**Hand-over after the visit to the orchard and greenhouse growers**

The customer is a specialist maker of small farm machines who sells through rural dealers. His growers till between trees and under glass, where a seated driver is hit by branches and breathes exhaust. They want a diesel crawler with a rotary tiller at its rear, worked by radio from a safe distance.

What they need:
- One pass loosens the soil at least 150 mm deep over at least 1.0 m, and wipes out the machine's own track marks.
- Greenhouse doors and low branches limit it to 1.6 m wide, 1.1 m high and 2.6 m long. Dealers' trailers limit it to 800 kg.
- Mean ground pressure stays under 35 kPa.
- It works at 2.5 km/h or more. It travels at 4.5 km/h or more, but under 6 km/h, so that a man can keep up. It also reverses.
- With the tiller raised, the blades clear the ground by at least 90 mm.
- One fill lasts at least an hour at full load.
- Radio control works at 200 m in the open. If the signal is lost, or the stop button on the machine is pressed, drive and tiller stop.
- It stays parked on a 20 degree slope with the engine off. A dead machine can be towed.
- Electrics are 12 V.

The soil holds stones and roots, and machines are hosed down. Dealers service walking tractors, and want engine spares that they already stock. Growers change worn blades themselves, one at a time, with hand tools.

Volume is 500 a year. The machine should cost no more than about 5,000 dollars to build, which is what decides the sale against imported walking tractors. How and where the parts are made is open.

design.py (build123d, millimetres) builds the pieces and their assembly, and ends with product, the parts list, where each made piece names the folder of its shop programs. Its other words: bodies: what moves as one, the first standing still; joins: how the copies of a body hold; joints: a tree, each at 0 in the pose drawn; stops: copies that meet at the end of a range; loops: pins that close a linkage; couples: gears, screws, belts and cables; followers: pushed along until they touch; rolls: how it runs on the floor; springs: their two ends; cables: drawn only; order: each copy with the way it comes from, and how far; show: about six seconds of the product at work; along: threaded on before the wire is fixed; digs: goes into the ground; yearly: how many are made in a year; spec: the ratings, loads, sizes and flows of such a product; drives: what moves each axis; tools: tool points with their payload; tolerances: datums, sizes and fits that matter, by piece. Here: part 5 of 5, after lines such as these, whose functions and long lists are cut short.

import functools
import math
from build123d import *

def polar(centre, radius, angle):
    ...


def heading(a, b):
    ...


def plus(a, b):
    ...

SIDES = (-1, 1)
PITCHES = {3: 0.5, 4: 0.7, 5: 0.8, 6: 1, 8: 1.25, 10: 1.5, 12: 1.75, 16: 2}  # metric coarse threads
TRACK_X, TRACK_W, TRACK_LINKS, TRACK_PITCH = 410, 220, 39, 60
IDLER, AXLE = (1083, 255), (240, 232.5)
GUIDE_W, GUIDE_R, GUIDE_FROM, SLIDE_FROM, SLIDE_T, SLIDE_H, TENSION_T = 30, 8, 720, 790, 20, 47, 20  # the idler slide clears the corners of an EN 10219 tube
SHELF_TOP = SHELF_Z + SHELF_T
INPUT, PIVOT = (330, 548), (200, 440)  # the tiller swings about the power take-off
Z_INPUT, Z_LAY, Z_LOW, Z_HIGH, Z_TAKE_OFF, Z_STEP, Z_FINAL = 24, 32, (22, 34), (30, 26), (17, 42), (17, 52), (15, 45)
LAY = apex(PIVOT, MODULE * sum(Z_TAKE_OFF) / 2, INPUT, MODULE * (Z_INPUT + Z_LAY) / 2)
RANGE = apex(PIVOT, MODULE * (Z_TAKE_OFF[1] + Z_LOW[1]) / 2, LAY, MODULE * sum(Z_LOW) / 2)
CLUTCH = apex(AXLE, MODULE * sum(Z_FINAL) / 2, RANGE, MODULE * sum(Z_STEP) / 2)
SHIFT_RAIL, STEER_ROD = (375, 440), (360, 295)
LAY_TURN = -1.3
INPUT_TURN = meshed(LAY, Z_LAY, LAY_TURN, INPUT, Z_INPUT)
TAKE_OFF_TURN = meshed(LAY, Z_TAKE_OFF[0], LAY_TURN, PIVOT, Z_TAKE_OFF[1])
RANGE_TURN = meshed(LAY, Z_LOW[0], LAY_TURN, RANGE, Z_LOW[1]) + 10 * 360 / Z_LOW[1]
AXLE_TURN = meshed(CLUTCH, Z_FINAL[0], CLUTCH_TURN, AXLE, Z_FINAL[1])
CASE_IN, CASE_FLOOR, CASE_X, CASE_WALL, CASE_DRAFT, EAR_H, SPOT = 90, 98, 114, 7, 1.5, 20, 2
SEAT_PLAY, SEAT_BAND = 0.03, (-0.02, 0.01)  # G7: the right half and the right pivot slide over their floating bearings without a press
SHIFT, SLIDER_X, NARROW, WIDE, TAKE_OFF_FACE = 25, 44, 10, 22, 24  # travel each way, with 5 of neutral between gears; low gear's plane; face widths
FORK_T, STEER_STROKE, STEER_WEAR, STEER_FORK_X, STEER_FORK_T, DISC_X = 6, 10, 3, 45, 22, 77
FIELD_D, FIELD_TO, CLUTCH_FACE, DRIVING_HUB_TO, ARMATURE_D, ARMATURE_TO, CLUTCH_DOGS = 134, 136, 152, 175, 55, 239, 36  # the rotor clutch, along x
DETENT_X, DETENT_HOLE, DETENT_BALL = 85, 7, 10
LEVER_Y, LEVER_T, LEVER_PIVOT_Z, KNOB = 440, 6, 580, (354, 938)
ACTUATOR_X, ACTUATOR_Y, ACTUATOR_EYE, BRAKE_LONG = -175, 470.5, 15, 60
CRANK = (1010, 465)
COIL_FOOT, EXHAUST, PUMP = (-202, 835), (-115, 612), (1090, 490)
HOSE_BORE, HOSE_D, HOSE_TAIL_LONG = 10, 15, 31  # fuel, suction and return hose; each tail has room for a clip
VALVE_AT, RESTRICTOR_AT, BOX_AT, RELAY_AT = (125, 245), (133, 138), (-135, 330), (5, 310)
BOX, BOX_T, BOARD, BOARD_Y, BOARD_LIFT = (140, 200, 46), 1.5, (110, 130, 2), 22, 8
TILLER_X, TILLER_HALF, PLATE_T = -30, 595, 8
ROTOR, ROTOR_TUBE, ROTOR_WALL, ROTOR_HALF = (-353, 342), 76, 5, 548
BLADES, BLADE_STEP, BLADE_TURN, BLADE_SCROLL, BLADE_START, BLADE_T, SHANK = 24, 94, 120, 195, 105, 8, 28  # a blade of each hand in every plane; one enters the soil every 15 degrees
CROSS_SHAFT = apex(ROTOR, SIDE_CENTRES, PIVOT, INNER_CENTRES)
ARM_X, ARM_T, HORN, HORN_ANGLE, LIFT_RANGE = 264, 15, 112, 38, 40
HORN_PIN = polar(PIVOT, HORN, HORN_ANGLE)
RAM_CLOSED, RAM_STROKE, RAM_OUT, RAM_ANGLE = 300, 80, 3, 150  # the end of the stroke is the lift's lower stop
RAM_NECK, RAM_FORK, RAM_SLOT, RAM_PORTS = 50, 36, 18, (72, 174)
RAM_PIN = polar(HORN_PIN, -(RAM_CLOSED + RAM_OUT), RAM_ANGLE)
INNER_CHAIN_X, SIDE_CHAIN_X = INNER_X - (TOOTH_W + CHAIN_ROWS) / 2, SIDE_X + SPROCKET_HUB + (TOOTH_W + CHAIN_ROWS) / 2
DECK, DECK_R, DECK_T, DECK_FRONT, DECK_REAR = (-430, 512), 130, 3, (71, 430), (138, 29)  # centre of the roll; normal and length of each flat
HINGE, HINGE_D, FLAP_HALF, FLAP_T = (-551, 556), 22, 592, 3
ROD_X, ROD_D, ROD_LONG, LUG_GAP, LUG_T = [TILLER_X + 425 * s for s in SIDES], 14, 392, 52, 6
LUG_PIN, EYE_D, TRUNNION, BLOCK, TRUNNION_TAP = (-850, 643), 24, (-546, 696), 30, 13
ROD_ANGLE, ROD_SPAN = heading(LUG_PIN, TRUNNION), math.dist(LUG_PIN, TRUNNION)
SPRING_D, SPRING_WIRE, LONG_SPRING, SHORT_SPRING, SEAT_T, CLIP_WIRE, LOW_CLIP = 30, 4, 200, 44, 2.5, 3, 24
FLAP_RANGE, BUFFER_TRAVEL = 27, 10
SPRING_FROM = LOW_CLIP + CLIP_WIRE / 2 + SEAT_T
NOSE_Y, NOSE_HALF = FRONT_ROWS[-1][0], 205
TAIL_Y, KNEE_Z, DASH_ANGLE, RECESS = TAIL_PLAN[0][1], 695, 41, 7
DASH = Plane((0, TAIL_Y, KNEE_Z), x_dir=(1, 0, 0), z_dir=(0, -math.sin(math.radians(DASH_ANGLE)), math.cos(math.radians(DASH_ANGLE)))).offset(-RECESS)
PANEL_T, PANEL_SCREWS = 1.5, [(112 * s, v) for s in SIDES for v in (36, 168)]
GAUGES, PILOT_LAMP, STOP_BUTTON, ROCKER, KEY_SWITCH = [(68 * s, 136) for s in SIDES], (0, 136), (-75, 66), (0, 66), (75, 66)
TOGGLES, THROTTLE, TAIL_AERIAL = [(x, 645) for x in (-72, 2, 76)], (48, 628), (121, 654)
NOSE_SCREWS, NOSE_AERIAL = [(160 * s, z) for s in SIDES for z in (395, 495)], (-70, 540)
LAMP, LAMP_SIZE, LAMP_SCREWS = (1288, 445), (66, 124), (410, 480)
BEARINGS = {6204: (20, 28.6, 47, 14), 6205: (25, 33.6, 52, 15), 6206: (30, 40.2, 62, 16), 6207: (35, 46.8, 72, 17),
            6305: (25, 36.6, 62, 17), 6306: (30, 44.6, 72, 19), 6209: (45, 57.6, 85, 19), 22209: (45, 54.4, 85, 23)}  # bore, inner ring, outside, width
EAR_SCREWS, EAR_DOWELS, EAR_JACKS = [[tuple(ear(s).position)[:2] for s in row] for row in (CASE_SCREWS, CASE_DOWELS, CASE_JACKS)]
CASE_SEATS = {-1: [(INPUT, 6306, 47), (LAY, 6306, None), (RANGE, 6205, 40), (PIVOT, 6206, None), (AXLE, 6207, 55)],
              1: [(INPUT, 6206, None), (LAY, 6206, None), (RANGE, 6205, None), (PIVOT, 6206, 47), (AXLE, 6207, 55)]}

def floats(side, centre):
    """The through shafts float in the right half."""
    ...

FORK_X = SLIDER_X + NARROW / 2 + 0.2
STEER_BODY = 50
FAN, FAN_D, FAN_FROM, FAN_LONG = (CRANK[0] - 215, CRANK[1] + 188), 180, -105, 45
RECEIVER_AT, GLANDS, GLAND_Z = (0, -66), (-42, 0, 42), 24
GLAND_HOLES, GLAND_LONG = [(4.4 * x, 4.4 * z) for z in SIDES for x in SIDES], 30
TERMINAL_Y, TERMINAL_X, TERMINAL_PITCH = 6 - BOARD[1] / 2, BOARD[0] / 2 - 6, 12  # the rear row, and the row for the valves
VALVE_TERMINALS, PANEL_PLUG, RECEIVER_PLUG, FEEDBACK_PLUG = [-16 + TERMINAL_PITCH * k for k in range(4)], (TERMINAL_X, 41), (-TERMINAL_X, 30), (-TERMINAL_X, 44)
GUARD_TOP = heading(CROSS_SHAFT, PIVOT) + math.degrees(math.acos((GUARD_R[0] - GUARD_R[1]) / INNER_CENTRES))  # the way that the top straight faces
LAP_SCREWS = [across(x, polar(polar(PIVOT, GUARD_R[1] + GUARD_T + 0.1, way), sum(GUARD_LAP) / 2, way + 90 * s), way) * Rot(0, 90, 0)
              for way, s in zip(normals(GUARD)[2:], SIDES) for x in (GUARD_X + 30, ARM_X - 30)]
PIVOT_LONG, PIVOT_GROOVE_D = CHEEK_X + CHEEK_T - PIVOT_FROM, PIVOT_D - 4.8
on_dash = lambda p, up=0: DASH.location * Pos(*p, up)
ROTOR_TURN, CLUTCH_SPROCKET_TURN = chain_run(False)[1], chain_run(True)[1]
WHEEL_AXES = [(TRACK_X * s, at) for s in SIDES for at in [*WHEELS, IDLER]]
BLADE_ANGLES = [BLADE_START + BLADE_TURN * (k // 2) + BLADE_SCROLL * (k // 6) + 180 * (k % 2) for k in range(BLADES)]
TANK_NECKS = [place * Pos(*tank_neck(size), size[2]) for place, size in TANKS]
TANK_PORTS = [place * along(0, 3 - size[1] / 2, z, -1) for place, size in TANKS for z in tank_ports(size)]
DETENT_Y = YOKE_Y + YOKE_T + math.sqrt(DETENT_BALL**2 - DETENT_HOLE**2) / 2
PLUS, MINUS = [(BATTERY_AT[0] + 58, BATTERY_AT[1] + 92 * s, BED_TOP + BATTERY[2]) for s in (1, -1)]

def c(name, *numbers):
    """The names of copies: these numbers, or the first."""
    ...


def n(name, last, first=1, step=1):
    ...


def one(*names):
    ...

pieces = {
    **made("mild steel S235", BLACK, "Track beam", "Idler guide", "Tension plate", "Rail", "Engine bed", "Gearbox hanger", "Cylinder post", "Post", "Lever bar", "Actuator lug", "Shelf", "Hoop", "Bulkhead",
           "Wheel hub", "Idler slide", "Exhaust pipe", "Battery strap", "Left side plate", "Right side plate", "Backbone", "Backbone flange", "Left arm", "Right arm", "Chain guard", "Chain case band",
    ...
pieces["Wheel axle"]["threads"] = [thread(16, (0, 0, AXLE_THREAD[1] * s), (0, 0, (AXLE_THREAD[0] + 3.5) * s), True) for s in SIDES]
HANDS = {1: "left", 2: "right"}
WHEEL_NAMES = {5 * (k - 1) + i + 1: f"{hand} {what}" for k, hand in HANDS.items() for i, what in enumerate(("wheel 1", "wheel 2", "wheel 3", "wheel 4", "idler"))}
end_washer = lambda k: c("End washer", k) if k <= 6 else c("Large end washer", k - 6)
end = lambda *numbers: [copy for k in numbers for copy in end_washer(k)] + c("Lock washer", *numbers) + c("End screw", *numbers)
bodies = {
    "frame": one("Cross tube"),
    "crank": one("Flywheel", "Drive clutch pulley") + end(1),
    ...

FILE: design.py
for k, hand in HANDS.items():
    bodies |= {
        f"{hand} pinion": c("Steering pinion", k),
        f"{hand} fork": c("Steering piston", k) + c("Steering fork", k) + c("Fork screw", k),
        f"{hand} axle": [f"{name}-{k}" for name in ("Half shaft", "Bull gear", "Drive hub", "Drive wheel", "Flange bearing inner ring", "Large bearing inner ring")] + c("Axle key", 2 * k - 1, 2 * k)
        + n("Drive wheel bolt", 4 * k, 4 * k - 3) + end(2 + k, 4 + k),
        f"{hand} idler slide": c("Idler slide", k) + c("Wheel hub", 5 * k) + c("Wheel bearing outer ring", 10 * k - 1, 10 * k) + c("Wheel seal", 10 * k - 1, 10 * k),
        f"{hand} tension screw": c("Tension screw", k),
        f"{hand} trunnion": c("Trunnion", k) + c("Guide sleeve", k) + c("Trunnion screw", 2 * k - 1, 2 * k) + c("Spring washer", 3 * k - 1) + c("Stop sleeve", k) + c("Buffer spring", k),
        f"{hand} rod": c("Flap rod", k) + c("Rod eye", k) + c("Spring washer", 3 * k - 2, 3 * k) + c("Rod clip", 2 * k - 1, 2 * k) + c("Flap spring", k) + c("Travel sleeve", k),
    }


def join(how, these, those):
    """Joins copies in pairs; one copy on the second side takes them all."""
    return [[a, b, how] for a, b in zip(these, those * len(these) if len(those) == 1 else those)]


twice = lambda names: [name for name in names for _ in SIDES]
CASES = one("Left gearbox case", "Right gearbox case")
joins = [
    *join("weld", n("Track beam", 2) + n("Rail", 2) + n("Cheek", 2) + n("Gearbox hanger", 2) + n("Post", 2) + one("Cylinder post"), c("Cross tube", 1)),
    *join("weld", n("Track beam", 2) + n("Rail", 2), c("Cross tube", 2)), *join("weld", one("Cylinder post"), c("Cheek", 2)),
    *join("weld", n("Keel", 2) + n("Idler guide", 2) + n("Tension plate", 2), 3 * n("Track beam", 2)), *join("weld", n("Tension plate", 2), n("Idler guide", 2)),
    *join("weld", 2 * n("Beam end plate", 2), n("Track beam", 2) + n("Keel", 2)),
    *join("weld", n("Wheel hub", 10), 4 * c("Keel", 1) + c("Idler slide", 1) + 4 * c("Keel", 2) + c("Idler slide", 2)),
    *join("weld", n("Rail", 2), one("Engine bed")), *join("weld", n("Rail", 2), one("Bulkhead")), *join("weld", n("Post", 2), one("Hoop")), *join("weld", n("Post", 2), one("Lever bar")),
    *join("weld", n("Post", 2) + one("Lever bar"), one("Shelf")), *join("weld", one("Actuator lug", "Detent lug"), n("Post", 2)),
    *join("weld", n("Jack lug", 2), one("Engine bed")), *join("weld", one("Tank shelf"), one("Bulkhead")),
    # Outer rings are a push fit (H7), held by a shoulder and by their own shaft, but for those that slide in the right gearbox case and pivot
    *join("press", n("Wheel bearing outer ring", 20) + n("Wheel seal", 20), 2 * twice(n("Wheel hub", 10))), *join("press", n("Wheel bearing inner ring", 20), twice(n("Wheel axle", 10))),
    *join("press", n("Hub cap", 10), n("Wheel", 9, 1, 2) + n("Wheel", 20, 12, 2)),
    *join("press", n("Case dowel", 2) + one("Range shaft seal"), CASES[:1]),
    *join("press", n("Large bearing outer ring", 2) + one("Shaft seal", "Take-off seal") + n("Axle seal", 2) + n("Rail seal", 2), 4 * CASES),
    *join("press", n("Heavy bearing outer ring", 2) + one("Shaft bearing outer ring", "Small bearing outer ring"), CASES[:1]),
    *join("press", n("Heavy bearing inner ring", 2) + c("Shaft bearing inner ring", 3, 4), 2 * one("Input shaft", "Layshaft")), *join("press", n("Small bearing inner ring", 2), one("Range shaft")),
    *join("press", n("Shaft bearing inner ring", 2) + one("Clutch spacer", "Pivot bearing inner ring"), one("Take-off shaft")),
    *join("press", n("Large bearing inner ring", 2) + n("Roller bearing inner ring", 2) + n("Floating bearing inner ring", 2), n("Half shaft", 2) + one("Right rotor stub", "Cross shaft", "Left rotor stub", "Cross shaft")),
    *join("press", one("Clutch bush") + n("Armature bush", 2), one("Centre gear") + 2 * one("Rotor clutch armature")), *join("snap", n("Circlip", 2), one("Clutch shaft")), *join("glue", n("Brake ring", 2), CASES),
    *join("press", n("Shift fork", 2), one("Shift rail")), *join("weld", one("Stalk"), one("Shift lever")), *join("press", one("Ball knob", "Knob collar"), one("Stalk")),
    *join("clamp", 2 * one("Exhaust clamp"), one("Exhaust pipe", "Silencer")), *join("weld", one("Exhaust bend"), one("Exhaust pipe")),
    *join("weld", one("Fuel tank base", "Filler neck"), one("Fuel tank shell")), *join("weld", one("Oil tank base") + c("Filler neck", 2), one("Oil tank shell")),
    *join("weld", n("Hose tail", 3), one("Fuel tank base", "Oil tank base", "Oil tank base")),
    *join("press", n("Standoff", 4), one("Control box")), *join("glue", one("Receiver", "Box gasket"), one("Control box", "Control box lid")),
    *join("snap", n("Shelf grommet", 2), one("Shelf")), *join("clamp", one("Main fuse", "Battery strap"), one("Battery")),
    *join("weld", one("Right side plate", "Backbone flange", "Left arm", "Right arm"), one("Backbone")), *join("weld", one("Chain guard", "Inner tensioner pillar"), one("Right arm")),
    *join("glue", one("Guard gasket"), one("Guard cover")), *join("snap", one("Cover seal"), one("Guard cover")), *join("press", n("Pivot dowel", 4), twice(n("Cheek", 2))),
    *join("weld", n("Pillar", 2) + one("Tensioner pillar"), one("Right side plate")),
    *join("press", n("Pivot bush", 2), one("Left arm", "Right arm")), *join("glue", one("Chain case gasket"), one("Right side plate")),
    *join("press", n("Roller bearing outer ring", 2) + n("Floating bearing outer ring", 2), c("Bearing housing", 2, 3, 1, 4)), *join("press", n("Housing seal", 4), n("Bearing housing", 3) + one("Right arm")),
    *join("weld", one("Chain case band"), one("Chain case face")), *join("weld", one("Left rotor stub", "Right rotor stub") + n("Blade holder", BLADES), one("Rotor tube")),
    *join("weld", n("Grass cup", 2), one("Left rotor stub", "Right rotor stub")), *join("weld", n("Deck rib", 2) + n("Deck lug", 4), one("Deck")),
    *join("weld", one("Hinge tube") + n("Flap cheek", 2) + n("Flap lug", 4), one("Flap")), *join("weld", n("Rod eye", 2), n("Flap rod", 2)), *join("weld", n("Guide sleeve", 2) + n("Stop sleeve", 2), 2 * n("Trunnion", 2)),
    *join("snap", n("Rod clip", 4) + n("Clevis clip", 2), twice(n("Flap rod", 2)) + n("Clevis pin", 2)),
    *join("weld", one("Left flank", "Right flank"), one("Nose")), *join("weld", 2 * n("Seam strap", 2), 2 * one("Rear hood") + one("Left flank", "Right flank")),
    *join("weld", n("Latch base", 2), one("Rear hood")), *join("weld", n("Latch keeper", 2) + one("Lid hook"), one("Lid")),
    *join("glue", one("Rear hood"), one("Seam trim")), *join("glue", one("Nose", "Left flank", "Right flank"), one("Lid seal")),
    *join("rests", one("Lid"), one("Lid seal")),  # the hook and the two latches draw it down on the seal
    *join("press", n("Panel nut", 4), one("Rear hood")), *join("snap", one("Rocker switch"), one("Gauge panel")), *join("press", one("Throttle knob"), one("Throttle potentiometer")),
]

UP, DOWN, LEFT, RIGHT, FRONT, BACK = [0, 0, 1], [0, 0, -1], [-1, 0, 0], [1, 0, 0], [0, 1, 0], [0, -1, 0]
ALONG_ROD = [0, *polar((0, 0), 1, ROD_ANGLE)]
IDLER_TRAVEL = SLIDE_FROM - GUIDE_FROM  # back, to take a track off; the screw has 10 more for a track that has stretched


def hinge(name, on, x, at, axis=RIGHT, **more):
    return {"name": name, "type": "hinge", "on": on, "moves": name, "at": [x, *at], "axis": axis, **more}


def slide(name, on, x, at, axis, **more):
    return {"name": name, "type": "slide", "on": on, "moves": name, "at": [x, *at], "axis": axis, **more}


def couple(follows, drive, ratio, a, b, **more):
    return {"follows": follows, "drive": drive, "ratio": ratio, "between": [a, b], **more}


def belted(follows, drive, a, b, belt):
    return {"follows": follows, "drive": drive, "between": [a, b], "belt": belt}


joints = [
    hinge("crank", "frame", 0, CRANK, LEFT), hinge("input", "frame", 0, INPUT, LEFT), hinge("layshaft", "frame", 0, LAY, LEFT), hinge("range shaft", "frame", 0, RANGE, LEFT),
    hinge("centre gear", "frame", 0, CLUTCH, LEFT), hinge("take-off", "frame", 0, PIVOT, LEFT), hinge("armature", "frame", INNER_CHAIN_X, PIVOT, LEFT),
    slide("shift rail", "frame", 0, SHIFT_RAIL, RIGHT, range=[-SHIFT, SHIFT]),  # reverse, neutral, working speed, neutral, travelling speed
    slide("detent", "frame", DETENT_X, (DETENT_Y, SHIFT_RAIL[1]), FRONT, range=[0, 1.5]),
    slide("low slider", "range shaft", -SLIDER_X, RANGE, RIGHT), slide("high slider", "range shaft", SLIDER_X, RANGE, RIGHT),
    hinge("lever", "frame", 0, (LEVER_Y, LEVER_PIVOT_Z), FRONT),
    hinge("tiller", "frame", 0, PIVOT, LEFT, range=[-LIFT_RANGE, 0]),
    hinge("lift cylinder", "frame", ARM_X + ARM_T / 2, RAM_PIN), slide("lift rod", "lift cylinder", ARM_X + ARM_T / 2, HORN_PIN, [0, *polar((0, 0), 1, RAM_ANGLE)]),
    hinge("cross shaft", "tiller", ARM_X, CROSS_SHAFT, LEFT), hinge("rotor", "tiller", TILLER_X, ROTOR, LEFT),
    hinge("flap", "tiller", TILLER_X, HINGE, LEFT, range=[0, FLAP_RANGE], holds_by="load"),
    *[hinge(WHEEL_NAMES[k], f"{HANDS[k // 5]} idler slide" if k % 5 == 0 else "frame", x, at, LEFT) for k, (x, at) in enumerate(WHEEL_AXES, 1)],
]
# In working gear at 2200 rpm: 2.9 km/h; the take-off turns at 467 rpm with 367 N m, and the rotor at 324 rpm with 455 N m after losses.
# The inner chain then pulls 6.9 kN and the side chain 7.6 kN, of the 106 kN that break them. Each dips in its own bath of gear oil, filled to the level plug.
# Both electric clutches can also open, and the sliding gears also give 5.2 km/h and 2.3 km/h in reverse
couples = [
    belted("input", "crank", "Input pulley-1", "Drive clutch pulley-1", "Belt-1"),
    couple("layshaft", "input", -Z_INPUT / Z_LAY, "Lay gear-1", "Input gear-1"),
    couple("range shaft", "layshaft", -Z_LOW[0] / Z_LOW[1], "Low sliding gear-1", "Low gear-1"),
    couple("centre gear", "range shaft", -Z_STEP[0] / Z_STEP[1], "Centre gear-1", "Range shaft-1"),
    couple("take-off", "layshaft", -Z_TAKE_OFF[0] / Z_TAKE_OFF[1], "Take-off gear-1", "Layshaft-1"),
    couple("armature", "take-off", 1, "Rotor clutch armature-1", "Rotor clutch hub-1"),
    belted("cross shaft", "armature", "Large sprocket-1", "Clutch sprocket-1", "Inner chain-1"),
    belted("rotor", "cross shaft", "Large sprocket-2", "Small sprocket-1", "Side chain-1"),
]
loops = [{"between": ["lift rod", "tiller"], "at": [ARM_X + ARM_T / 2, *HORN_PIN], "axis": RIGHT},
         {"type": "slot", "between": ["lever", "shift rail"], "at": [0, LEVER_Y + LEVER_T / 2, SHIFT_RAIL[1]], "axis": FRONT, "along": UP}]
loops += [{"between": [slider, "shift rail"], "at": [(FORK_X + FORK_T / 2) * s, *RANGE], "axis": RIGHT} for s, slider in zip(SIDES, ("low slider", "high slider"))]
followers = [{"joint": "detent", "between": ["Detent ball-1", "Yoke-1"], "toward": -1}]
stops = [{"joint": "flap", "at": 0, "between": ["Spring washer-3", "Buffer spring-1"]},  # the spring carries the hanging flap, and gives 10 more in a knock
         {"joint": "flap", "at": FLAP_RANGE, "between": ["Travel sleeve-1", "Spring washer-2"]}]
springs = []
for (k, hand), s, x in zip(HANDS.items(), SIDES, ROD_X):
    out = [s, 0, 0]
    joints += [
        hinge(f"{hand} axle", "frame", TRACK_X * s, AXLE, LEFT),
        slide(f"{hand} fork", "frame", CASE_X * s, STEER_ROD, out, range=[0, STEER_STROKE]),  # the dogs part at half stroke, and the cone bites at the end
        slide(f"{hand} pinion", "centre gear", STEER_FORK_X * s, CLUTCH, out),
        {"name": f"{hand} tension screw", "type": "screw", "on": "frame", "moves": f"{hand} tension screw", "at": [TRACK_X * s, GUIDE_FROM, IDLER[1]], "axis": FRONT, "pitch": PITCHES[16],
         "range": [-360 * IDLER_TRAVEL / PITCHES[16], 0], "holds_by": [f"Lock nut-{k}", f"Tension plate-{k}"]},
        slide(f"{hand} idler slide", "frame", TRACK_X * s, (SLIDE_FROM, IDLER[1]), FRONT, range=[-IDLER_TRAVEL, 0]),
        hinge(f"{hand} trunnion", "tiller", x, TRUNNION), hinge(f"{hand} rod", "flap", x, LUG_PIN),
    ]
    couples += [couple(f"{hand} axle", "centre gear", -Z_FINAL[0] / Z_FINAL[1], f"Bull gear-{k}", f"Steering pinion-{k}")]
    couples += [belted(WHEEL_NAMES[i], f"{hand} axle", f"Wheel-{2 * i}", f"Drive wheel-{k}", f"Track-{k}") for i in range(5 * k - 4, 5 * k + 1)]
    loops += [{"type": "slot", "between": [f"{hand} rod", f"{hand} trunnion"], "at": [x, *polar(TRUNNION, BLOCK / 3 * way, ROD_ANGLE)], "axis": RIGHT, "along": ALONG_ROD} for way in SIDES]
    loops += [{"type": "slot", "between": [f"{hand} fork", f"{hand} pinion"], "at": [(STEER_FORK_X + STEER_FORK_T / 2) * s, *CLUTCH], "axis": RIGHT, "along": [0, *polar((0, 0), 1, heading(STEER_ROD, CLUTCH))]}]
    stops += [{"joint": f"{hand} idler slide", "at": -IDLER_TRAVEL, "between": [f"Idler slide-{k}", f"Tension plate-{k}"]}]
    followers += [{"joint": f"{hand} idler slide", "between": [f"Idler slide-{k}", f"Tension screw-{k}"], "pushed": True}]
    springs += [{"copy": f"Flap spring-{k}", "from": [f"{hand} rod", [x, *polar(LUG_PIN, SPRING_FROM, ROD_ANGLE)]], "to": [f"{hand} trunnion", [x, *polar(LUG_PIN, SPRING_FROM + LONG_SPRING, ROD_ANGLE)]]}]


def put(names, way=None, travel=0):
    return {"put": names, "from": way, "travel": travel} if way else {"put": names}


def led(names, *moves):
    return {"put": names, "path": [list(m) for m in moves]}


def each(names, way, travel):
    return [put([name], way, travel) for name in names]


def wound(names):  # belts and tracks are worked over their slackened wheels, O-rings are stretched on, and chains are closed with a link
    return {"put": names, "in_place": "wound"}


def group(name, steps, way=None, travel=0):
    return [{"group": name, "steps": steps}, put([f"@{name}"], way, travel)]


def rings(name, *numbers):
    return c(f"{name} inner ring", *numbers) + c(f"{name} outer ring", *numbers)


def shaft_end(k, way):
    return [put(end_washer(k), way, 10), put(c("Lock washer", k), way, 10), put(c("End screw", k), way, 30)]


facing = lambda angle: [0, *polar((0, 0), 1, angle)]
scaled = lambda way, length: [v * length for v in way]
OUT, IN = {1: LEFT, 2: RIGHT}, {1: RIGHT, 2: LEFT}
DASH_OUT = list(DASH.z_dir)

frame_steps = [
    put(c("Cross tube", 1)), put(n("Rail", 2), UP, 20), put(c("Cross tube", 2), DOWN, 20), put(c("Track beam", 1), LEFT, 20), put(c("Track beam", 2), RIGHT, 20), put(n("Keel", 2), DOWN, 20),
    put(n("Beam end plate", 2), BACK, 20), put(n("Wheel hub", 4), LEFT, 110), put(n("Wheel hub", 9, 6), RIGHT, 110), put(n("Idler guide", 2), UP, 20), put(n("Tension plate", 2), UP, 70), put(one("Engine bed"), UP, 20),
    put(one("Bulkhead"), FRONT, 130), put(n("Cheek", 2), UP, 70), put(n("Gearbox hanger", 2), UP, 70), put(one("Cylinder post"), UP, 70), put(n("Post", 2), UP, 20), put(one("Lever bar"), BACK, 20),
    put(one("Actuator lug"), RIGHT, 20), put(one("Shelf"), UP, 20), put(one("Hoop"), UP, 20), put(n("Shelf grommet", 2), UP, 12),
    put(one("Detent lug"), LEFT, 20), put(n("Jack lug", 2), UP, 20), put(one("Tank shelf"), UP, 30),
]


def wheel_steps(numbers):
    """Bearings, axles, seals, twin wheels and nuts, for these hubs."""
    left, right = [2 * k - 1 for k in numbers], [2 * k for k in numbers]
    return [*[put(rings("Wheel bearing", k), LEFT, 30) for k in left], put(c("Wheel axle", *numbers), RIGHT, 170), *[put(rings("Wheel bearing", k), RIGHT, 90) for k in right],
            put(c("Seal sleeve", *left), LEFT, 72), put(c("Seal sleeve", *right), RIGHT, 72), put(c("Wheel seal", *left), LEFT, 72), put(c("Wheel seal", *right), RIGHT, 72),
            put(c("Wheel", *left), LEFT, 72), put(c("Wheel nut", *left), LEFT, 30), put(c("Wheel", *right), RIGHT, 72), put(c("Wheel nut", *right), RIGHT, 30)]


running_gear_steps = wheel_steps([1, 2, 3, 4, 6, 7, 8, 9])
for k, hand in HANDS.items():
    running_gear_steps += [
        *group(f"{hand} tension screw", [put(c("Tension screw", k)), put(c("Lock nut", k), FRONT, 115)], BACK, 100),
        *group(f"{hand} idler", [put(c("Idler slide", k)), put(c("Wheel hub", 5 * k), RIGHT, 70), *wheel_steps([5 * k])], FRONT, 200),
        put(n("Hub cap", 5 * k, 5 * k - 4), OUT[k], 15)]


def half_case_steps(k):
    """A case half with its steering clutch, and its half shaft, on which the bearing is pressed first."""
    out, inside = OUT[k], IN[k]
    clutch = [put(c("Steering pinion", k)), put(c("Steering fork", k), facing(heading(CLUTCH, STEER_ROD)), 60)]
    axle = [put(c("Half shaft", k)), put(rings("Large bearing", k), inside, 100), put(c("Axle key", 2 * k - 1), facing(AXLE_TURN), 12), put(c("Bull gear", k), inside, 100), *shaft_end(2 + k, inside)]
    return [put([CASES[k - 1]]), put(c("Brake ring", k), inside, 100), put(c("Steering cylinder", k) + c("Steering piston", k), out, 60), put(c("Cylinder screw", 2 * k - 1, 2 * k), out, 65),
            *group(f"{HANDS[k]} clutch", clutch, inside, 90), put(c("Fork screw", k), inside, 90), *group(f"{HANDS[k]} half shaft", axle, inside, 450)]


def end_bearings(name, left, right):
    return [put(rings(name, 1), LEFT, left), put(rings(name, 2), RIGHT, right)]


gear_train_steps = [  # every shaft gets its gears and both bearings; they are meshed in a nest, and go into the case together
    put(one("Layshaft")), put(one("Layshaft key"), facing(LAY_TURN), 12), put(one("Low gear"), RIGHT, 165), put(one("Lay gear"), RIGHT, 125), put(one("High gear"), RIGHT, 105),
    put(one("Layshaft spacer"), RIGHT, 40), put(rings("Heavy bearing", 2), LEFT, 25), put(rings("Shaft bearing", 4), RIGHT, 20),
    *group("take-off shaft", [put(one("Take-off shaft")), put(c("Feather key", 3), facing(TAKE_OFF_TURN), 12), put(one("Take-off gear"), LEFT, 105), *end_bearings("Shaft bearing", 20, 180),
                              put(one("Clutch spacer"), RIGHT, 165)], facing(heading(LAY, PIVOT)), 40),
    *group("input shaft", [put(one("Input shaft")), put(c("Input key", 1), facing(INPUT_TURN), 12), put(one("Input gear"), RIGHT, 125), put(rings("Heavy bearing", 1), LEFT, 225),
                           put(rings("Shaft bearing", 3), RIGHT, 20)], facing(heading(LAY, INPUT)), 40),
    *group("range shaft", [put(one("Range shaft")), put(n("Feather key", 2), facing(RANGE_TURN), 12), put(one("Low sliding gear"), LEFT, 120), put(one("High sliding gear"), RIGHT, 80),
                           *end_bearings("Small bearing", 65, 20)], facing(heading(LAY, RANGE)), 40),
    *group("shift rail", [put(one("Shift rail")), put(c("Shift fork", 1), LEFT, 100), put(c("Shift fork", 2), RIGHT, 110)], facing(heading(RANGE, SHIFT_RAIL)), 60),
    *group("centre gear", [put(one("Centre gear")), put(one("Clutch bush"), RIGHT, 25), put(one("Clutch shaft"), RIGHT, 125), put(c("Circlip", 1), LEFT, 105), put(c("Circlip", 2), RIGHT, 105)],
           facing(heading(RANGE, CLUTCH)), 40),
]
cover_steps = [put(one("Guard cover")), put(one("Guard gasket"), RIGHT, 10), put(one("Cover seal"), LEFT, 12)]
gearbox_steps = [
    *half_case_steps(1), put(n("Case dowel", 2), RIGHT, 25), *group("gear train", gear_train_steps, RIGHT, 420),
    *group("right half", half_case_steps(2), RIGHT, 280), put(n("Case screw", len(EAR_SCREWS)), RIGHT, 45), put(one("Oil plug", "Breather"), RIGHT, 15), put(c("Oil plug", 2), LEFT, 15),
    *[put(own + c("Axle seal", k) + c("Rail seal", k), OUT[k], 320) for k, own in zip(HANDS, (one("Shaft seal", "Range shaft seal"), one("Take-off seal")))],
    put(one("Brake key"), facing(RANGE_TURN), 12), put(one("Parking brake", "Parking brake disc"), LEFT, 45), put(n("Brake screw", 3), LEFT, 75),
    put(one("Rotor clutch field"), RIGHT, 160), put(n("Field screw", 3), RIGHT, 170), put(one("Clutch key"), facing(TAKE_OFF_TURN), 12), put(one("Rotor clutch hub"), RIGHT, 160),
    *group("armature", [put(one("Rotor clutch armature")), put(c("Armature bush", 1), LEFT, 55), put(c("Armature bush", 2), RIGHT, 30), put(one("Clutch sprocket"), RIGHT, 60)], RIGHT, 120),
    put(one("Clutch collar"), RIGHT, 30), put(rings("Pivot bearing", 1), RIGHT, 25), put(one("Yoke"), RIGHT, 30), put(one("Yoke screw"), RIGHT, 25),
    *group("guard cover", cover_steps, RIGHT, 320), put(one("Guard cap"), RIGHT, 150),  # both wait on the clutch, loose, until the tiller is hung and its chain is closed
]
final_drive_steps = [put(c("Hanger shim", 1, 3), DOWN, 45), put(c("Hanger shim", 2, 4), UP, 130), put(c("Gearbox bolt", 1, 2), LEFT, 30), put(c("Gearbox bolt", 3, 4), RIGHT, 30)]
for k in HANDS:
    final_drive_steps += [
        put(c("Flange bearing housing", k) + c("Flange bearing inner ring", k), OUT[k], 135), put(n("Flange bearing washer", 4 * k, 4 * k - 3), OUT[k], 35), put(n("Flange bearing bolt", 4 * k, 4 * k - 3), OUT[k], 35),
        put(c("Axle key", 2 * k), facing(AXLE_TURN), 12), put(c("Drive hub", k), OUT[k], 90), put(c("Drive wheel", k), OUT[k], 25), put(n("Drive wheel bolt", 4 * k, 4 * k - 3), OUT[k], 40), *shaft_end(4 + k, OUT[k])]
shift_steps = [
    *group("lever", [put(one("Shift lever")), put(one("Stalk"), BACK, 20)], UP, 200), put(one("Lever pivot"), BACK, 22),
    led(one("Yoke sleeve"), (0, 60, 0), (0, 0, 500)), put(one("Shift actuator", "Shift actuator rod"), FRONT, 60),
    led(one("Actuator screw"), (0, 60, 0), (0, 0, 500)), led(one("Rod end screw"), (0, 60, 0), (0, 0, 500)), led(one("Detent plunger", "Detent ball"), (0, 60, 0), (0, 0, 500)),
]


def tank_steps(name, k, tails, way):
    return [put(one(f"{name} tank shell")), put(one(f"{name} tank base"), DOWN, 140), put(c("Filler neck", k), UP, 10), put(c("Hose tail", *tails), way, 15), put(c("Filler cap", k), UP, 20)]


engine_steps = [
    *[step for k in HANDS for step in group(f"jack screw {k}", [put(c("Jack screw", k)), put(c("Jack nut", k), FRONT, 50)], BACK, 50)],
    put(one("Engine", "Flywheel", "Radiator", "Radiator fan", "Silencer", "Air cleaner", "Fuel filter"), UP, 600), put(n("Engine washer", 4), DOWN, 10), put(n("Engine bolt", 4), DOWN, 35),
    put(one("Drive clutch coil", "Drive clutch pulley"), LEFT, 100), put(one("Coil bolt"), UP, 20), *shaft_end(1, LEFT),
    put(c("Input key", 2), facing(INPUT_TURN), 12), put(one("Input pulley"), LEFT, 90), *shaft_end(2, LEFT), wound(n("Belt", 3)), put(one("Pump"), RIGHT, 25), put(n("Pump screw", 2), RIGHT, 30),
    *group("fuel tank", tank_steps("Fuel", 1, [1], RIGHT), UP, 50), put(n("Fuel tank bolt", 4), UP, 15),
    *group("oil tank", tank_steps("Oil", 2, [2, 3], RIGHT), UP, 50), put(n("Oil tank screw", 4), UP, 12), put(one("Valve block"), UP, 20), put(n("Valve screw", 2), UP, 20),
    put(one("Lowering valve", "Lowering knob"), BACK, 40), put(one("Lowering valve screw"), UP, 20),
    *group("battery", [put(one("Battery")), put(one("Battery strap"), UP, 200)], RIGHT, 200), put(n("Strap bolt", 2), UP, 15), put(one("Main fuse"), UP, 25),
    put(one("Relay box"), UP, 400), put(one("Relay screw"), UP, 400),
    *group("control box", [put(one("Control box")), put(n("Standoff", 4), DOWN, 12), put(n("Cable gland", 3), BACK, 15), led(n("Gland nut", 3), (0, 12, 0), (0, 0, 50)),
                           put(one("Control board"), UP, 50), put(n("Board screw", 4), UP, 10), put(one("Receiver"), UP, 50)], UP, 50),
    put(n("Box screw", 3), UP, 12), put(n("Box lid spacer", 4), UP, 60),
    *group("box lid", [put(one("Control box lid")), put(one("Box gasket"), DOWN, 20)], UP, 25), put(n("Box lid screw", 4), UP, 60),
]


def housing_steps(k):
    return [put(c("Bearing housing", k)), put(rings("Roller bearing", k - 1), RIGHT, 30), put(c("Housing seal", k), LEFT, 15)]


rotor_steps = [
    put(one("Rotor tube")), put(one("Left rotor stub"), LEFT, 35), put(one("Right rotor stub"), RIGHT, 35), put(c("Grass cup", 1), LEFT, 55), put(c("Grass cup", 2), RIGHT, 130),
    *[put(c("Blade holder", k), facing(a), 20) for k, a in enumerate(BLADE_ANGLES, 1)],
    *[put(c("Right blade" if k % 2 else "Left blade", (k + 1) // 2), facing(a), 55) for k, a in enumerate(BLADE_ANGLES, 1)],
    *[led(c(name, k), (out, 0, 0), scaled(facing(a + 60), 300)) for name, out in (("Blade bolt", -32), ("Blade nut", 16)) for k, a in enumerate(BLADE_ANGLES, 1)],
]
tiller_steps = [
    put(one("Backbone")), put(one("Right side plate"), RIGHT, 20), put(one("Right arm"), LEFT, 920), put(one("Left arm"), LEFT, 380), put(one("Backbone flange"), LEFT, 20), put(one("Chain guard"), LEFT, 20),
    put(n("Pillar", 2) + one("Tensioner pillar"), RIGHT, 15), put(one("Inner tensioner pillar"), LEFT, 150), put(c("Pivot bush", 1), LEFT, 20), put(c("Pivot bush", 2), RIGHT, 20),
    put(c("Oil plug", 5, 6) + c("Breather", 3), LEFT, 15), put(c("Housing seal", 4), RIGHT, 20),
    *group("rotor housing", housing_steps(2), LEFT, 20), *group("cross shaft housing", housing_steps(3), LEFT, 20), put(n("Housing bolt", 8), RIGHT, 25),
    # each journal is drawn into its roller bearing by its end screw, against a sleeve on the inner ring
    {"group": "cross shaft", "steps": [put(one("Cross shaft")), put(rings("Floating bearing", 2), LEFT, 110), put(c("Bearing housing", 4), LEFT, 110)]},
    led(["@cross shaft"], (-412, 0, 0), scaled(facing(GUARD_TOP - 90), 300)), put(n("Long housing bolt", 8, 5), RIGHT, 35),
    put(one("Sprocket sleeve"), LEFT, 125), put(c("Sprocket key", 1), facing(0), 12), put(c("Large sprocket", 1), LEFT, 110), *shaft_end(7, LEFT),
    put(c("Tensioner shoe", 2), LEFT, 60), put(c("Tensioner washer", 2), LEFT, 45), put(c("Tensioner bolt", 2), LEFT, 75),
    *group("rotor", rotor_steps, LEFT, 140), *group("left housing", [put(c("Bearing housing", 1)), put(c("Housing seal", 1), RIGHT, 15)], LEFT, 45), put(rings("Floating bearing", 1), LEFT, 25), *shaft_end(9, LEFT),
    put(one("Left side plate"), LEFT, 30), put(n("Backbone bolt", 5), LEFT, 25), put(one("Bearing cap"), LEFT, 20), put(n("Long housing bolt", 4), LEFT, 35), put(one("Grease nipple"), LEFT, 10),
    put(c("Sprocket key", 2), facing(0), 12), put(c("Sprocket key", 3), facing(ROTOR_TURN), 12), put(one("Small sprocket") + c("Large sprocket", 2), RIGHT, 80),
    *shaft_end(8, RIGHT), *shaft_end(10, RIGHT), put(one("Tensioner shoe"), RIGHT, 20), put(one("Tensioner washer"), RIGHT, 10), put(one("Tensioner bolt"), RIGHT, 35), wound(one("Side chain")),

    put(one("Chain case gasket"), RIGHT, 110), *group("chain case", [put(one("Chain case band")), put(one("Chain case face"), RIGHT, 10)], RIGHT, 110), put(n("Chain case bolt", 2), RIGHT, 20),
    *group("deck", [put(one("Deck")), put(n("Deck rib", 2), DOWN, 50), put(n("Deck lug", 4), facing(122), 20)], UP, 300),
    put(n("Deck washer", 6), LEFT, 10), put(n("Deck washer", 12, 7), RIGHT, 10), put(n("Deck bolt", 6), LEFT, 35), put(n("Deck bolt", 12, 7), RIGHT, 35),
    *[led(c("Deck nut", 6 * (k - 1) + i), *([scaled(IN[k], 20), (0, 0, -45), scaled(facing(200), 600)] if i < 5 else [scaled(IN[k], 50), scaled(facing(DECK_FRONT[0] - 90), 500)])) for k in HANDS for i in range(1, 7)],
    *group("flap", [put(one("Flap")), put(one("Hinge tube"), DOWN, 20), put(c("Flap cheek", 1), LEFT, 20), put(c("Flap cheek", 2), RIGHT, 20), put(n("Flap lug", 4), UP, 50)], BACK, 150),
    put(c("Hinge screw", 1), LEFT, 35), put(c("Hinge screw", 2), RIGHT, 35),
]
for k, hand in HANDS.items():
    rod_steps = [
        put(c("Flap rod", k)), put(c("Rod eye", k), scaled(ALONG_ROD, -1), 20), put(c("Eye sleeve", k), LEFT, 60), put(c("Rod clip", 2 * k - 1), LEFT, 35),
        *each(c("Spring washer", 3 * k - 2) + c("Flap spring", k) + c("Travel sleeve", k), ALONG_ROD, 380),
        put(c("Spring washer", 3 * k - 1), ALONG_ROD, 180), *group(f"{hand} trunnion", [put(c("Trunnion", k)), put(c("Guide sleeve", k), scaled(ALONG_ROD, -1), 20), put(c("Stop sleeve", k), ALONG_ROD, 20)], ALONG_ROD, 180),
        put(c("Buffer spring", k), ALONG_ROD, 80), put(c("Spring washer", 3 * k), ALONG_ROD, 35), put(c("Rod clip", 2 * k), LEFT, 35)]
    tiller_steps += [*group(f"{hand} rod", rod_steps, facing(ROD_ANGLE + 90), 80), put(c("Trunnion screw", 2 * k - 1), LEFT, 25), put(c("Trunnion screw", 2 * k), RIGHT, 25),
                     put(c("Eye bolt", k), RIGHT, 85), put(c("Eye nut", k), LEFT, 20)]
lift_steps = [
    *[step for k, hand in HANDS.items() for step in group(f"{hand} pivot", [put(c("Pivot", k)), wound(c("Pivot O-ring", k))], OUT[k], 55)],
    put(n("Pivot screw", 4), LEFT, 25), put(n("Pivot screw", 8, 5), RIGHT, 25), put(c("Pivot dowel", 1, 2), LEFT, 25), put(c("Pivot dowel", 3, 4), RIGHT, 25), wound(one("Inner chain")),
    put(n("Cover bolt", 3), LEFT, 160), put(one("Cover screw"), RIGHT, 170), *[put(c("Guard cap screw", k), list(Plane(place).z_dir), 12) for k, place in enumerate(LAP_SCREWS, 1)],
    led(c("Oil plug", 3, 4), (-20, 0, 0), (0, 0, -300)), put(c("Breather", 2), LEFT, 15),
    put(one("Lift cylinder", "Lift cylinder rod"), facing(RAM_ANGLE - 90), 55), put(n("Clevis pin", 2), RIGHT, 55), put(n("Clevis clip", 2), facing(RAM_ANGLE - 90), 35),
    put(one("Stay bolt"), LEFT, 35),
]
panel_steps = [
    put(one("Gauge panel")), *[put(c("Gauge", k) + c("Gauge dial", k), DASH_OUT, 50) for k in (1, 2)], put(one("Pilot lamp", "Stop button", "Key switch", "Rocker switch"), DASH_OUT, 50),
    put(n("Gauge ring nut", 2) + n("Switch nut", 3), scaled(DASH_OUT, -1), 50),
]
hood_steps = [
    put(one("Rear hood")), put(n("Latch base", 2), UP, 20), put(c("Seam strap", 1), RIGHT, 20), put(c("Seam strap", 2), LEFT, 20),
    put(one("Left flank"), LEFT, 130), put(one("Right flank"), RIGHT, 130), put(one("Nose"), FRONT, 100), put(one("Seam trim"), UP, 250), put(one("Lid seal"), UP, 30),
    put(n("Panel nut", 4), scaled(DASH_OUT, -1), 10),
    put(n("Toggle switch", 3) + one("Throttle potentiometer"), FRONT, 25), put(n("Toggle boot", 3) + one("Throttle nut"), BACK, 25), put(one("Throttle knob"), BACK, 20),
    put(c("Aerial", 1), BACK, 20), put(c("Aerial nut", 1), FRONT, 20), put(c("Aerial", 2), FRONT, 20), put(c("Aerial nut", 2), BACK, 20),
    *group("panel", panel_steps, DASH_OUT, 60), put(n("Panel screw", 4), DASH_OUT, 12),
]
order = [
    *frame_steps, *running_gear_steps, *group("gearbox", gearbox_steps, BACK, 400), *final_drive_steps, *shift_steps,
    {"group": "tiller", "steps": tiller_steps}, led(["@tiller"], scaled(facing(GUARD_TOP + 95), 100), (0, -300, 0)), *lift_steps, *engine_steps, wound(n("Track", 2)),
    put(c("Hood washer", 1, 3), UP, 10), *group("hood", hood_steps, UP, 600), *group("exhaust", [put(one("Exhaust pipe")), put(one("Exhaust bend"), UP, 20), put(one("Exhaust clamp"), DOWN, 25)], UP, 80), put(c("Hood washer", 2, 4), UP, 10),
    put(n("Roof screw", 2), UP, 20), put(n("Tail screw", 2), BACK, 12), put(n("Nose screw", 4), FRONT, 12),
    put(c("Lamp", 1), LEFT, 150), put(c("Lamp", 2), RIGHT, 150), put(c("Lamp screw", 1, 2), RIGHT, 20), put(c("Lamp screw", 3, 4), LEFT, 20),
    {"group": "lid", "steps": [put(one("Lid")), put(n("Latch keeper", 2), UP, 20), put(one("Lid hook"), DOWN, 30)]}, led(["@lid"], (0, -14, 16), (0, 0, 150)), put(one("Ball knob", "Knob collar"), UP, 30),
    *[led(c("Latch lever", k), (0.1 * s, 3.6, 0), (20 * s, 0, 32)) for k, s in zip(HANDS, SIDES)],  # the levers come hinged on their bases, and are now swung shut
]


def cable(d, *points, finish="black rubber", last="frame"):
    return {"d": d, "finish": finish, "through": [["frame" if k < len(points) - 1 else last, [round(v, 1) for v in p]] for k, p in enumerate(points)]}


on_board = lambda x, y, up=0: (BOX_AT[0] + x, BOX_AT[1] + BOARD_Y + y, SHELF_TOP + BOARD_LIFT + BOARD[2] + up)
BOX_REAR = BOX_AT[1] - BOX[1] / 2


def in_gland(gland, hole):
    """The way through one hole of a gland, from inside the box."""
    x, z = plus((BOX_AT[0] + GLANDS[gland], SHELF_TOP + GLAND_Z), GLAND_HOLES[hole])
    return [(x, BOX_REAR + y, z) for y in (17, 9, 0, -GLAND_LONG / 2, -GLAND_LONG + 4, -GLAND_LONG - 2)]


def lead(d, terminal, gland, hole, *points):
    """A cable from a terminal in the board's rear row, out through a gland."""
    x = TERMINAL_PITCH * terminal
    return cable(d, on_board(x, TERMINAL_Y), on_board(x, TERMINAL_Y - 14, 13), *in_gland(gland, hole), *points)


def side_lead(d, plug, up, gland, hole, *points):
    """A cable from a side of the board, back along the wall of the box."""
    x, y = plug
    wall = math.copysign(BOX[0] / 2 - 12, x)
    return cable(d, on_board(x, y), on_board(x, y - 14, up), on_board(wall, y - 45, up), on_board(wall, TERMINAL_Y - 10, up), *in_gland(gland, hole), *points)


def coax(s, gland, hole, *points):
    """From a socket of the receiver to an aerial."""
    x, y = plus(BOX_AT, RECEIVER_AT)
    way = in_gland(gland, hole)
    return cable(5, (x + 16 * s, y + 10, SHELF_TOP + BOX_T + 13), ((x + 16 * s + way[0][0]) / 2, y, way[0][2]), *way, *points)


tail_of = lambda k: tuple((TANK_PORTS[k] * Pos(0, 0, HOSE_TAIL_LONG)).position)
behind = lambda p, depth: tuple(on_dash(p, PANEL_T - depth).position)
ram_port = lambda k: (ARM_X + ARM_T / 2 - 35, *polar(RAM_PIN, RAM_PORTS[k], RAM_ANGLE))
KEY, STOP, LIGHTS = behind(KEY_SWITCH, 40), behind(STOP_BUTTON, 44), behind(ROCKER, 30)

on_relay = lambda x, y: (*plus(RELAY_AT, (x, y)), SHELF_TOP + 42)

# Rails. Battery, 12 V 60 Ah, charged by the engine's 420 W generator: the starter (200 A) by its own cable, the fan (10 A) by the engine's own thermostat and fuse,
# and through the 30 A main fuse the key switch (30 A).
# Switched 12 V goes to the relay box. Its 5 A breaker feeds gauges, pilot lamp, lamps (by the rocker) and, through the stop button, the relay's coil (0.2 A).
# The relay (40 A) feeds the control board through the 25 A breaker (17.5 A in work, 23.4 A at most). The stop button drops it: fuel shuts off, both clutches open and the spring brake bites.
# Each cable beyond the relay box has its return core, which ends on the earth bar there. The board's switching regulator makes 5 V, 0.3 A for controller and receiver.
# Low-side switches on the board: drive clutch 5 A, rotor clutch 4.6 A, parking brake 2.1 A, valves left, right, raise and lower 1.7 A each, fuel solenoid 1.5 A, throttle solenoid 1.5 A.
# Reversing relays: shift actuator 3 A. Inputs: receiver, the actuator's potentiometer, three toggles and the throttle potentiometer.
# A coaxial lead runs from the receiver to each aerial. Every lead leaves the control box through a gland.
# Cable ties, hose clips and the plug at which the hood's loom parts are left out
cables = [
    cable(10, PLUS, (250, 880, 500), (175, 905, 420), (160, 1130, 370), (120, 1205, 357), (70, 1215, 355), finish="red rubber"),  # starter
    cable(10, MINUS, (230, 660, 504), (150, 660, 504), (105, 648, 484), (85, 640, 470)),  # its earth, on the engine
    cable(7, MINUS, (250, 620, 490), (200, 540, 488), (110, 500, 520), (45, 490, 580), (40, 470, 632), (40, 400, 668), (18, 345, 672), on_relay(0, 22)),  # earth bar
    cable(7, (PLUS[0], PLUS[1] - 42, PLUS[2] + 4), (268, 760, 496), (290, 640, 512), (262, 500, 570), (250, 400, 660), (232, 270, 712), (140, 200, 700), KEY, finish="red rubber"),  # key switch
    cable(7, KEY, (58, 210, 682), (28, 255, 684), (17, 285, 675), on_relay(12, -10), finish="red rubber"),  # relay box
    cable(4, on_relay(-12, -22), (-12, 275, 670), (-50, 215, 690), STOP), cable(4, on_relay(0, -22), (3, 272, 675), (0, 210, 700), LIGHTS),  # stop button; rocker
    cable(4, on_relay(12, 10), (22, 305, 695), (60, 250, 730), behind(GAUGES[1], 42)),  # gauges and pilot lamp
    cable(3, behind(GAUGES[1], 42), (35, 235, 735), behind(PILOT_LAMP, 36), (-35, 235, 735), behind(GAUGES[0], 42)),
    cable(5, behind(GAUGES[1], 42), (56, 260, 725), (50, 340, 690), (50, 480, 640), (45, 570, 590), (40, 600, CRANK[1] + 80)),  # water temperature, oil pressure, start
    cable(4, LIGHTS, (30, 195, 690), (120, 205, 715), (235, 280, 724), (258, 410, 670), (275, 520, 610), (296, 700, 570), (290, 1000, 520), (240, 1200, 470), (220, LAMP[0] - LAMP_SIZE[0] / 2, 460)),  # right lamp
    cable(4, (205, LAMP[0] - LAMP_SIZE[0] / 2, 470), (180, 1225, 475), (0, 1215, 480), (-180, 1225, 475), (-205, LAMP[0] - LAMP_SIZE[0] / 2, 470)),  # left lamp
    cable(5, (FAN_FROM - FAN_LONG - 12, *FAN), (-182, FAN[0], 630), (-168, FAN[0], 560), (-125, 797, 535), (-85, 800, 530)),  # fan
    lead(7, -3, 0, 3, (-165, 178, 652), (-125, 175, 678), (-70, 225, 688), (-22, 290, 678), on_relay(-12, 0)),  # supply
    lead(5, -2, 0, 1, (-163, 184, 624), (-152, 182, 606), (-160, 195, 570), (-185, 300, 505), (-165, 470, 520), (-185, 700, 525), (-208, 830, 530), (-208, 925, 535), (-208, *polar(CRANK, 75, 135))),  # drive clutch
    lead(5, -1, 1, 0, (-140, 185, 620), (-141, 184, 600), (-145, 195, 555), (-142, 245, 480), (-140, *polar(RANGE, 50, 130))),  # parking brake
    lead(5, 0, 1, 1, (-130, 185, 620), (-127, 182, 600), (-95, 165, 572), (40, 140, 552), (100, 135, 528), (117, *polar(PIVOT, 85, 132)), (117, *polar(PIVOT, FIELD_D / 2, 130))),  # rotor clutch
    lead(5, 1, 1, 2, (-139, 180, 630), (-139, 172, 604), (-165, 205, 520), (-190, 300, 380), (-180, 420, 345), (-155, 465, 355), (-150, ACTUATOR_Y, 382)),  # shift actuator
    *[lead(5, 2 + k, 2, k, (-85 + 5 * k, 180 + 6 * k, 626), (-58, 188 + 6 * k, 622), (-38 - 6 * k, 250, 620), (-36 - 6 * k, 400, 620), (-30, 490 + 8 * k, 618), (60, 530 + 8 * k, 595), (94 + 5 * k, 670, 565),
           (98, 725, 480 + 14 * k), (95, CRANK[0] - 245, CRANK[1] - 18 + 16 * k)) for k in (0, 1)],  # fuel and throttle solenoids
    side_lead(7, (TERMINAL_X, VALVE_TERMINALS[1]), 16, 2, 3, (-75, 178, 642), (-40, 178, 660), (20, 215, 695), (62, 240, 718), (VALVE_AT[0] - 42, VALVE_AT[1], SHELF_TOP + 92)),  # valves
    side_lead(5, PANEL_PLUG, 25, 2, 2, (-88, 160, 642), (TOGGLES[0][0], TAIL_Y + 26, TOGGLES[0][1])),  # toggles and potentiometer, from one to the next
    *[cable(3, (a[0] + 8, TAIL_Y + 26, a[1]), ((a[0] + b[0]) / 2, TAIL_Y + 45, a[1]), (b[0] - 8, TAIL_Y + 26, b[1])) for a, b in zip(TOGGLES, TOGGLES[1:])],
    cable(3, (TOGGLES[2][0], TAIL_Y + 26, TOGGLES[2][1]), (62, TAIL_Y + 42, 636), (THROTTLE[0], TAIL_Y + 18, THROTTLE[1])),
    cable(3, (BOX_AT[0], BOX_AT[1] + RECEIVER_AT[1] + 14, SHELF_TOP + 9), on_board(-14, -68, 5), on_board(-50, -66, 8), on_board(-60, -45, 10), on_board(-60, 10, 12), on_board(*RECEIVER_PLUG, 12), on_board(*RECEIVER_PLUG)),  # receiver
    side_lead(5, FEEDBACK_PLUG, 22, 0, 0, (-172, 178, 624), (-152, 172, 606), (-172, 200, 520), (-199, 300, 380), (-188, 420, 338), (-145, 458, 350), (-138, ACTUATOR_Y, 382)),  # the actuator's potentiometer
    coax(1, 1, 3, (-122, 175, 645), (-70, 160, 664), (40, 150, 668), (105, 135, 660), (TAIL_AERIAL[0], TAIL_Y + 12, TAIL_AERIAL[1])),
    coax(-1, 0, 2, (-198, 180, 642), (-222, 200, 655), (-232, 300, 675), (-236, 470, 680), (-225, 800, 668), (-200, 1100, 625), (-178, 1240, 585), (-172, 1325, 552), (-140, 1343, 542), (-100, 1341, 540), (NOSE_AERIAL[0], NOSE_Y - 12, NOSE_AERIAL[1])),
    # Hoses: fuel, suction, pressure, return; the lift's rod side by the lowering valve; its cap side, which only breathes to the return; right and left steering
    cable(HOSE_D, tail_of(0), (225, 1047, 590), (259, 1023, 583), (268, 969, 553), (251, 943, 503), (250, 940, 475)),
    cable(HOSE_D, tail_of(1), (201, 1281, 533), (227, 1267, 529), (241, 1229, 516), (214, 1191, 500), (192, 1183, 495), (161, 1152, 491), (156, PUMP[0] + 38, PUMP[1])),
    cable(12, (190, *PUMP), (228, 1075, 505), (220, 890, 535), (272, 700, 548), (278, 520, 588), (255, 340, 635), (228, 258, 642), (VALVE_AT[0] + 58, VALVE_AT[1], 642)),
    cable(HOSE_D, (150, VALVE_AT[1] + 28, 640), (162, 330, 655), (232, 430, 690), (255, 570, 675), (250, 760, 640), (240, 950, 622), (245, 1060, 622), (252, 1200, 598), (239, 1256, 580), (205, 1280, 573), tail_of(2)),
    cable(9, (150, VALVE_AT[1] - 28, 635), (160, 188, 625), (175, 168, 598), (172, 145, 586), (RESTRICTOR_AT[0] + 16, RESTRICTOR_AT[1], 587)),
    cable(9, (RESTRICTOR_AT[0], RESTRICTOR_AT[1] + 14, 587), (134, 230, 582), (160, 330, 545), (190, 385, 480), ram_port(1), last="lift cylinder"),
    cable(9, (170, VALVE_AT[1] - 28, 645), (178, 190, 628), (182, 192, 590), (210, 270, 570), (228, 430, 545), (226, 505, 490), (200, 520, 425), ram_port(0), last="lift cylinder"),
    cable(8, (132, VALVE_AT[1] - 28, 640), (146, 190, 630), (160, 195, 590), (178, 295, 540), (182, 345, 420), (196, 358, 320), (CASE_X + STEER_BODY, *STEER_ROD)),
    cable(8, (90, VALVE_AT[1] - 28, 635), (60, 178, 626), (-70, 162, 630), (-112, 166, 620), (-128, 168, 602), (-165, 170, 560), (-205, 240, 450), (-208, 335, 320), (-CASE_X - STEER_BODY, *STEER_ROD)),
]

product = {
    "name": "Remote-controlled crawler rotary tiller",
    "yearly": 500,
    "pieces": pieces, "bodies": bodies, "joins": joins, "joints": joints, "stops": stops, "loops": loops, "couples": couples, "followers": followers, "springs": springs, "cables": cables, "order": order,
    "tolerances": {
        "Right gearbox case": {"features": [{"at": [*centre, CASE_IN + BEARINGS[number][3] / 2], "size": list(SEAT_BAND)} for centre, number, _ in CASE_SEATS[1] if floats(1, centre)]},
        "Pivot": {"features": [{"at": [(BEARINGS[6305][2] + SEAT_PLAY) / 2, 0, PIVOT_LONG - BEARINGS[6305][3] / 2], "size": list(SEAT_BAND)}]},
        "together": [["Cheek", "Pivot"]],
    },
    "rolls": {"along": FRONT, "wheels": [[f"{hand} axle", f"Drive wheel-{k}"] for k, hand in HANDS.items()], "driven_by": "left axle"},  # it runs on the tracks that these raised sprockets drive
    "digs": bodies["rotor"] + one("Left side plate", "Right side plate", "Chain case band", "Chain case face", "Chain case gasket", "Bearing cap"),
    "drives": [
        {"joint": "crank", "by": ["Engine-1", "Flywheel-1"], "rated": 78, "peak": 88, "speed": 2200 * 6},
        {"joint": "tiller", "by": ["Lift cylinder-1", "Lift cylinder rod-1"], "rated": 1100, "peak": 1180, "speed": 15, "brake": True},
        {"joint": "shift rail", "by": ["Shift actuator-1", "Shift actuator rod-1"], "rated": 250, "peak": 300, "speed": 25},
        *[{"joint": f"{hand} fork", "by": [f"Steering cylinder-{k}", f"Steering piston-{k}"], "rated": 1100, "peak": 1300, "speed": 50} for k, hand in HANDS.items()],
    ],
    "tools": [{"on": "Rotor tube-1", "at": [TILLER_X, *ROTOR], "payload_kg": 20}],  # soil that clings to the rotor
    "show": [
        {"move": {"shift rail": SHIFT, "left fork": STEER_STROKE}, "seconds": 0.3},
        {"move": {"shift rail": -SHIFT, "left fork": 0, "right fork": STEER_STROKE}, "seconds": 0.5},
        {"move": {"shift rail": 0, "right fork": 0}, "seconds": 0.3},
        {"move": {"crank": 1440}, "seconds": 0.8, "steady": True},
        {"move": {"crank": 4320, "tiller": -11.5, "flap": 22}, "seconds": 1.6, "steady": True},  # the blades reach the floor; in soil the lift goes on to -32, and they dig 170 deep
        {"move": {"crank": 7920}, "seconds": 2, "steady": True},
        {"move": {"crank": 10440, "tiller": 0, "flap": 0}, "seconds": 1.4, "steady": True},
    ],
    "spec": {"grams": 690000, "volts": 12, "flows": [
        {"of": fluid, "bar": 0, "in": list((mouth * Pos(0, 0, 10)).position), "out": list((outlet * Pos(0, 0, 10)).position), "bore": 7}
        for fluid, mouth, outlet in (("diesel", TANK_NECKS[0], TANK_PORTS[0]), ("oil", TANK_PORTS[2], TANK_PORTS[1]))]},
}
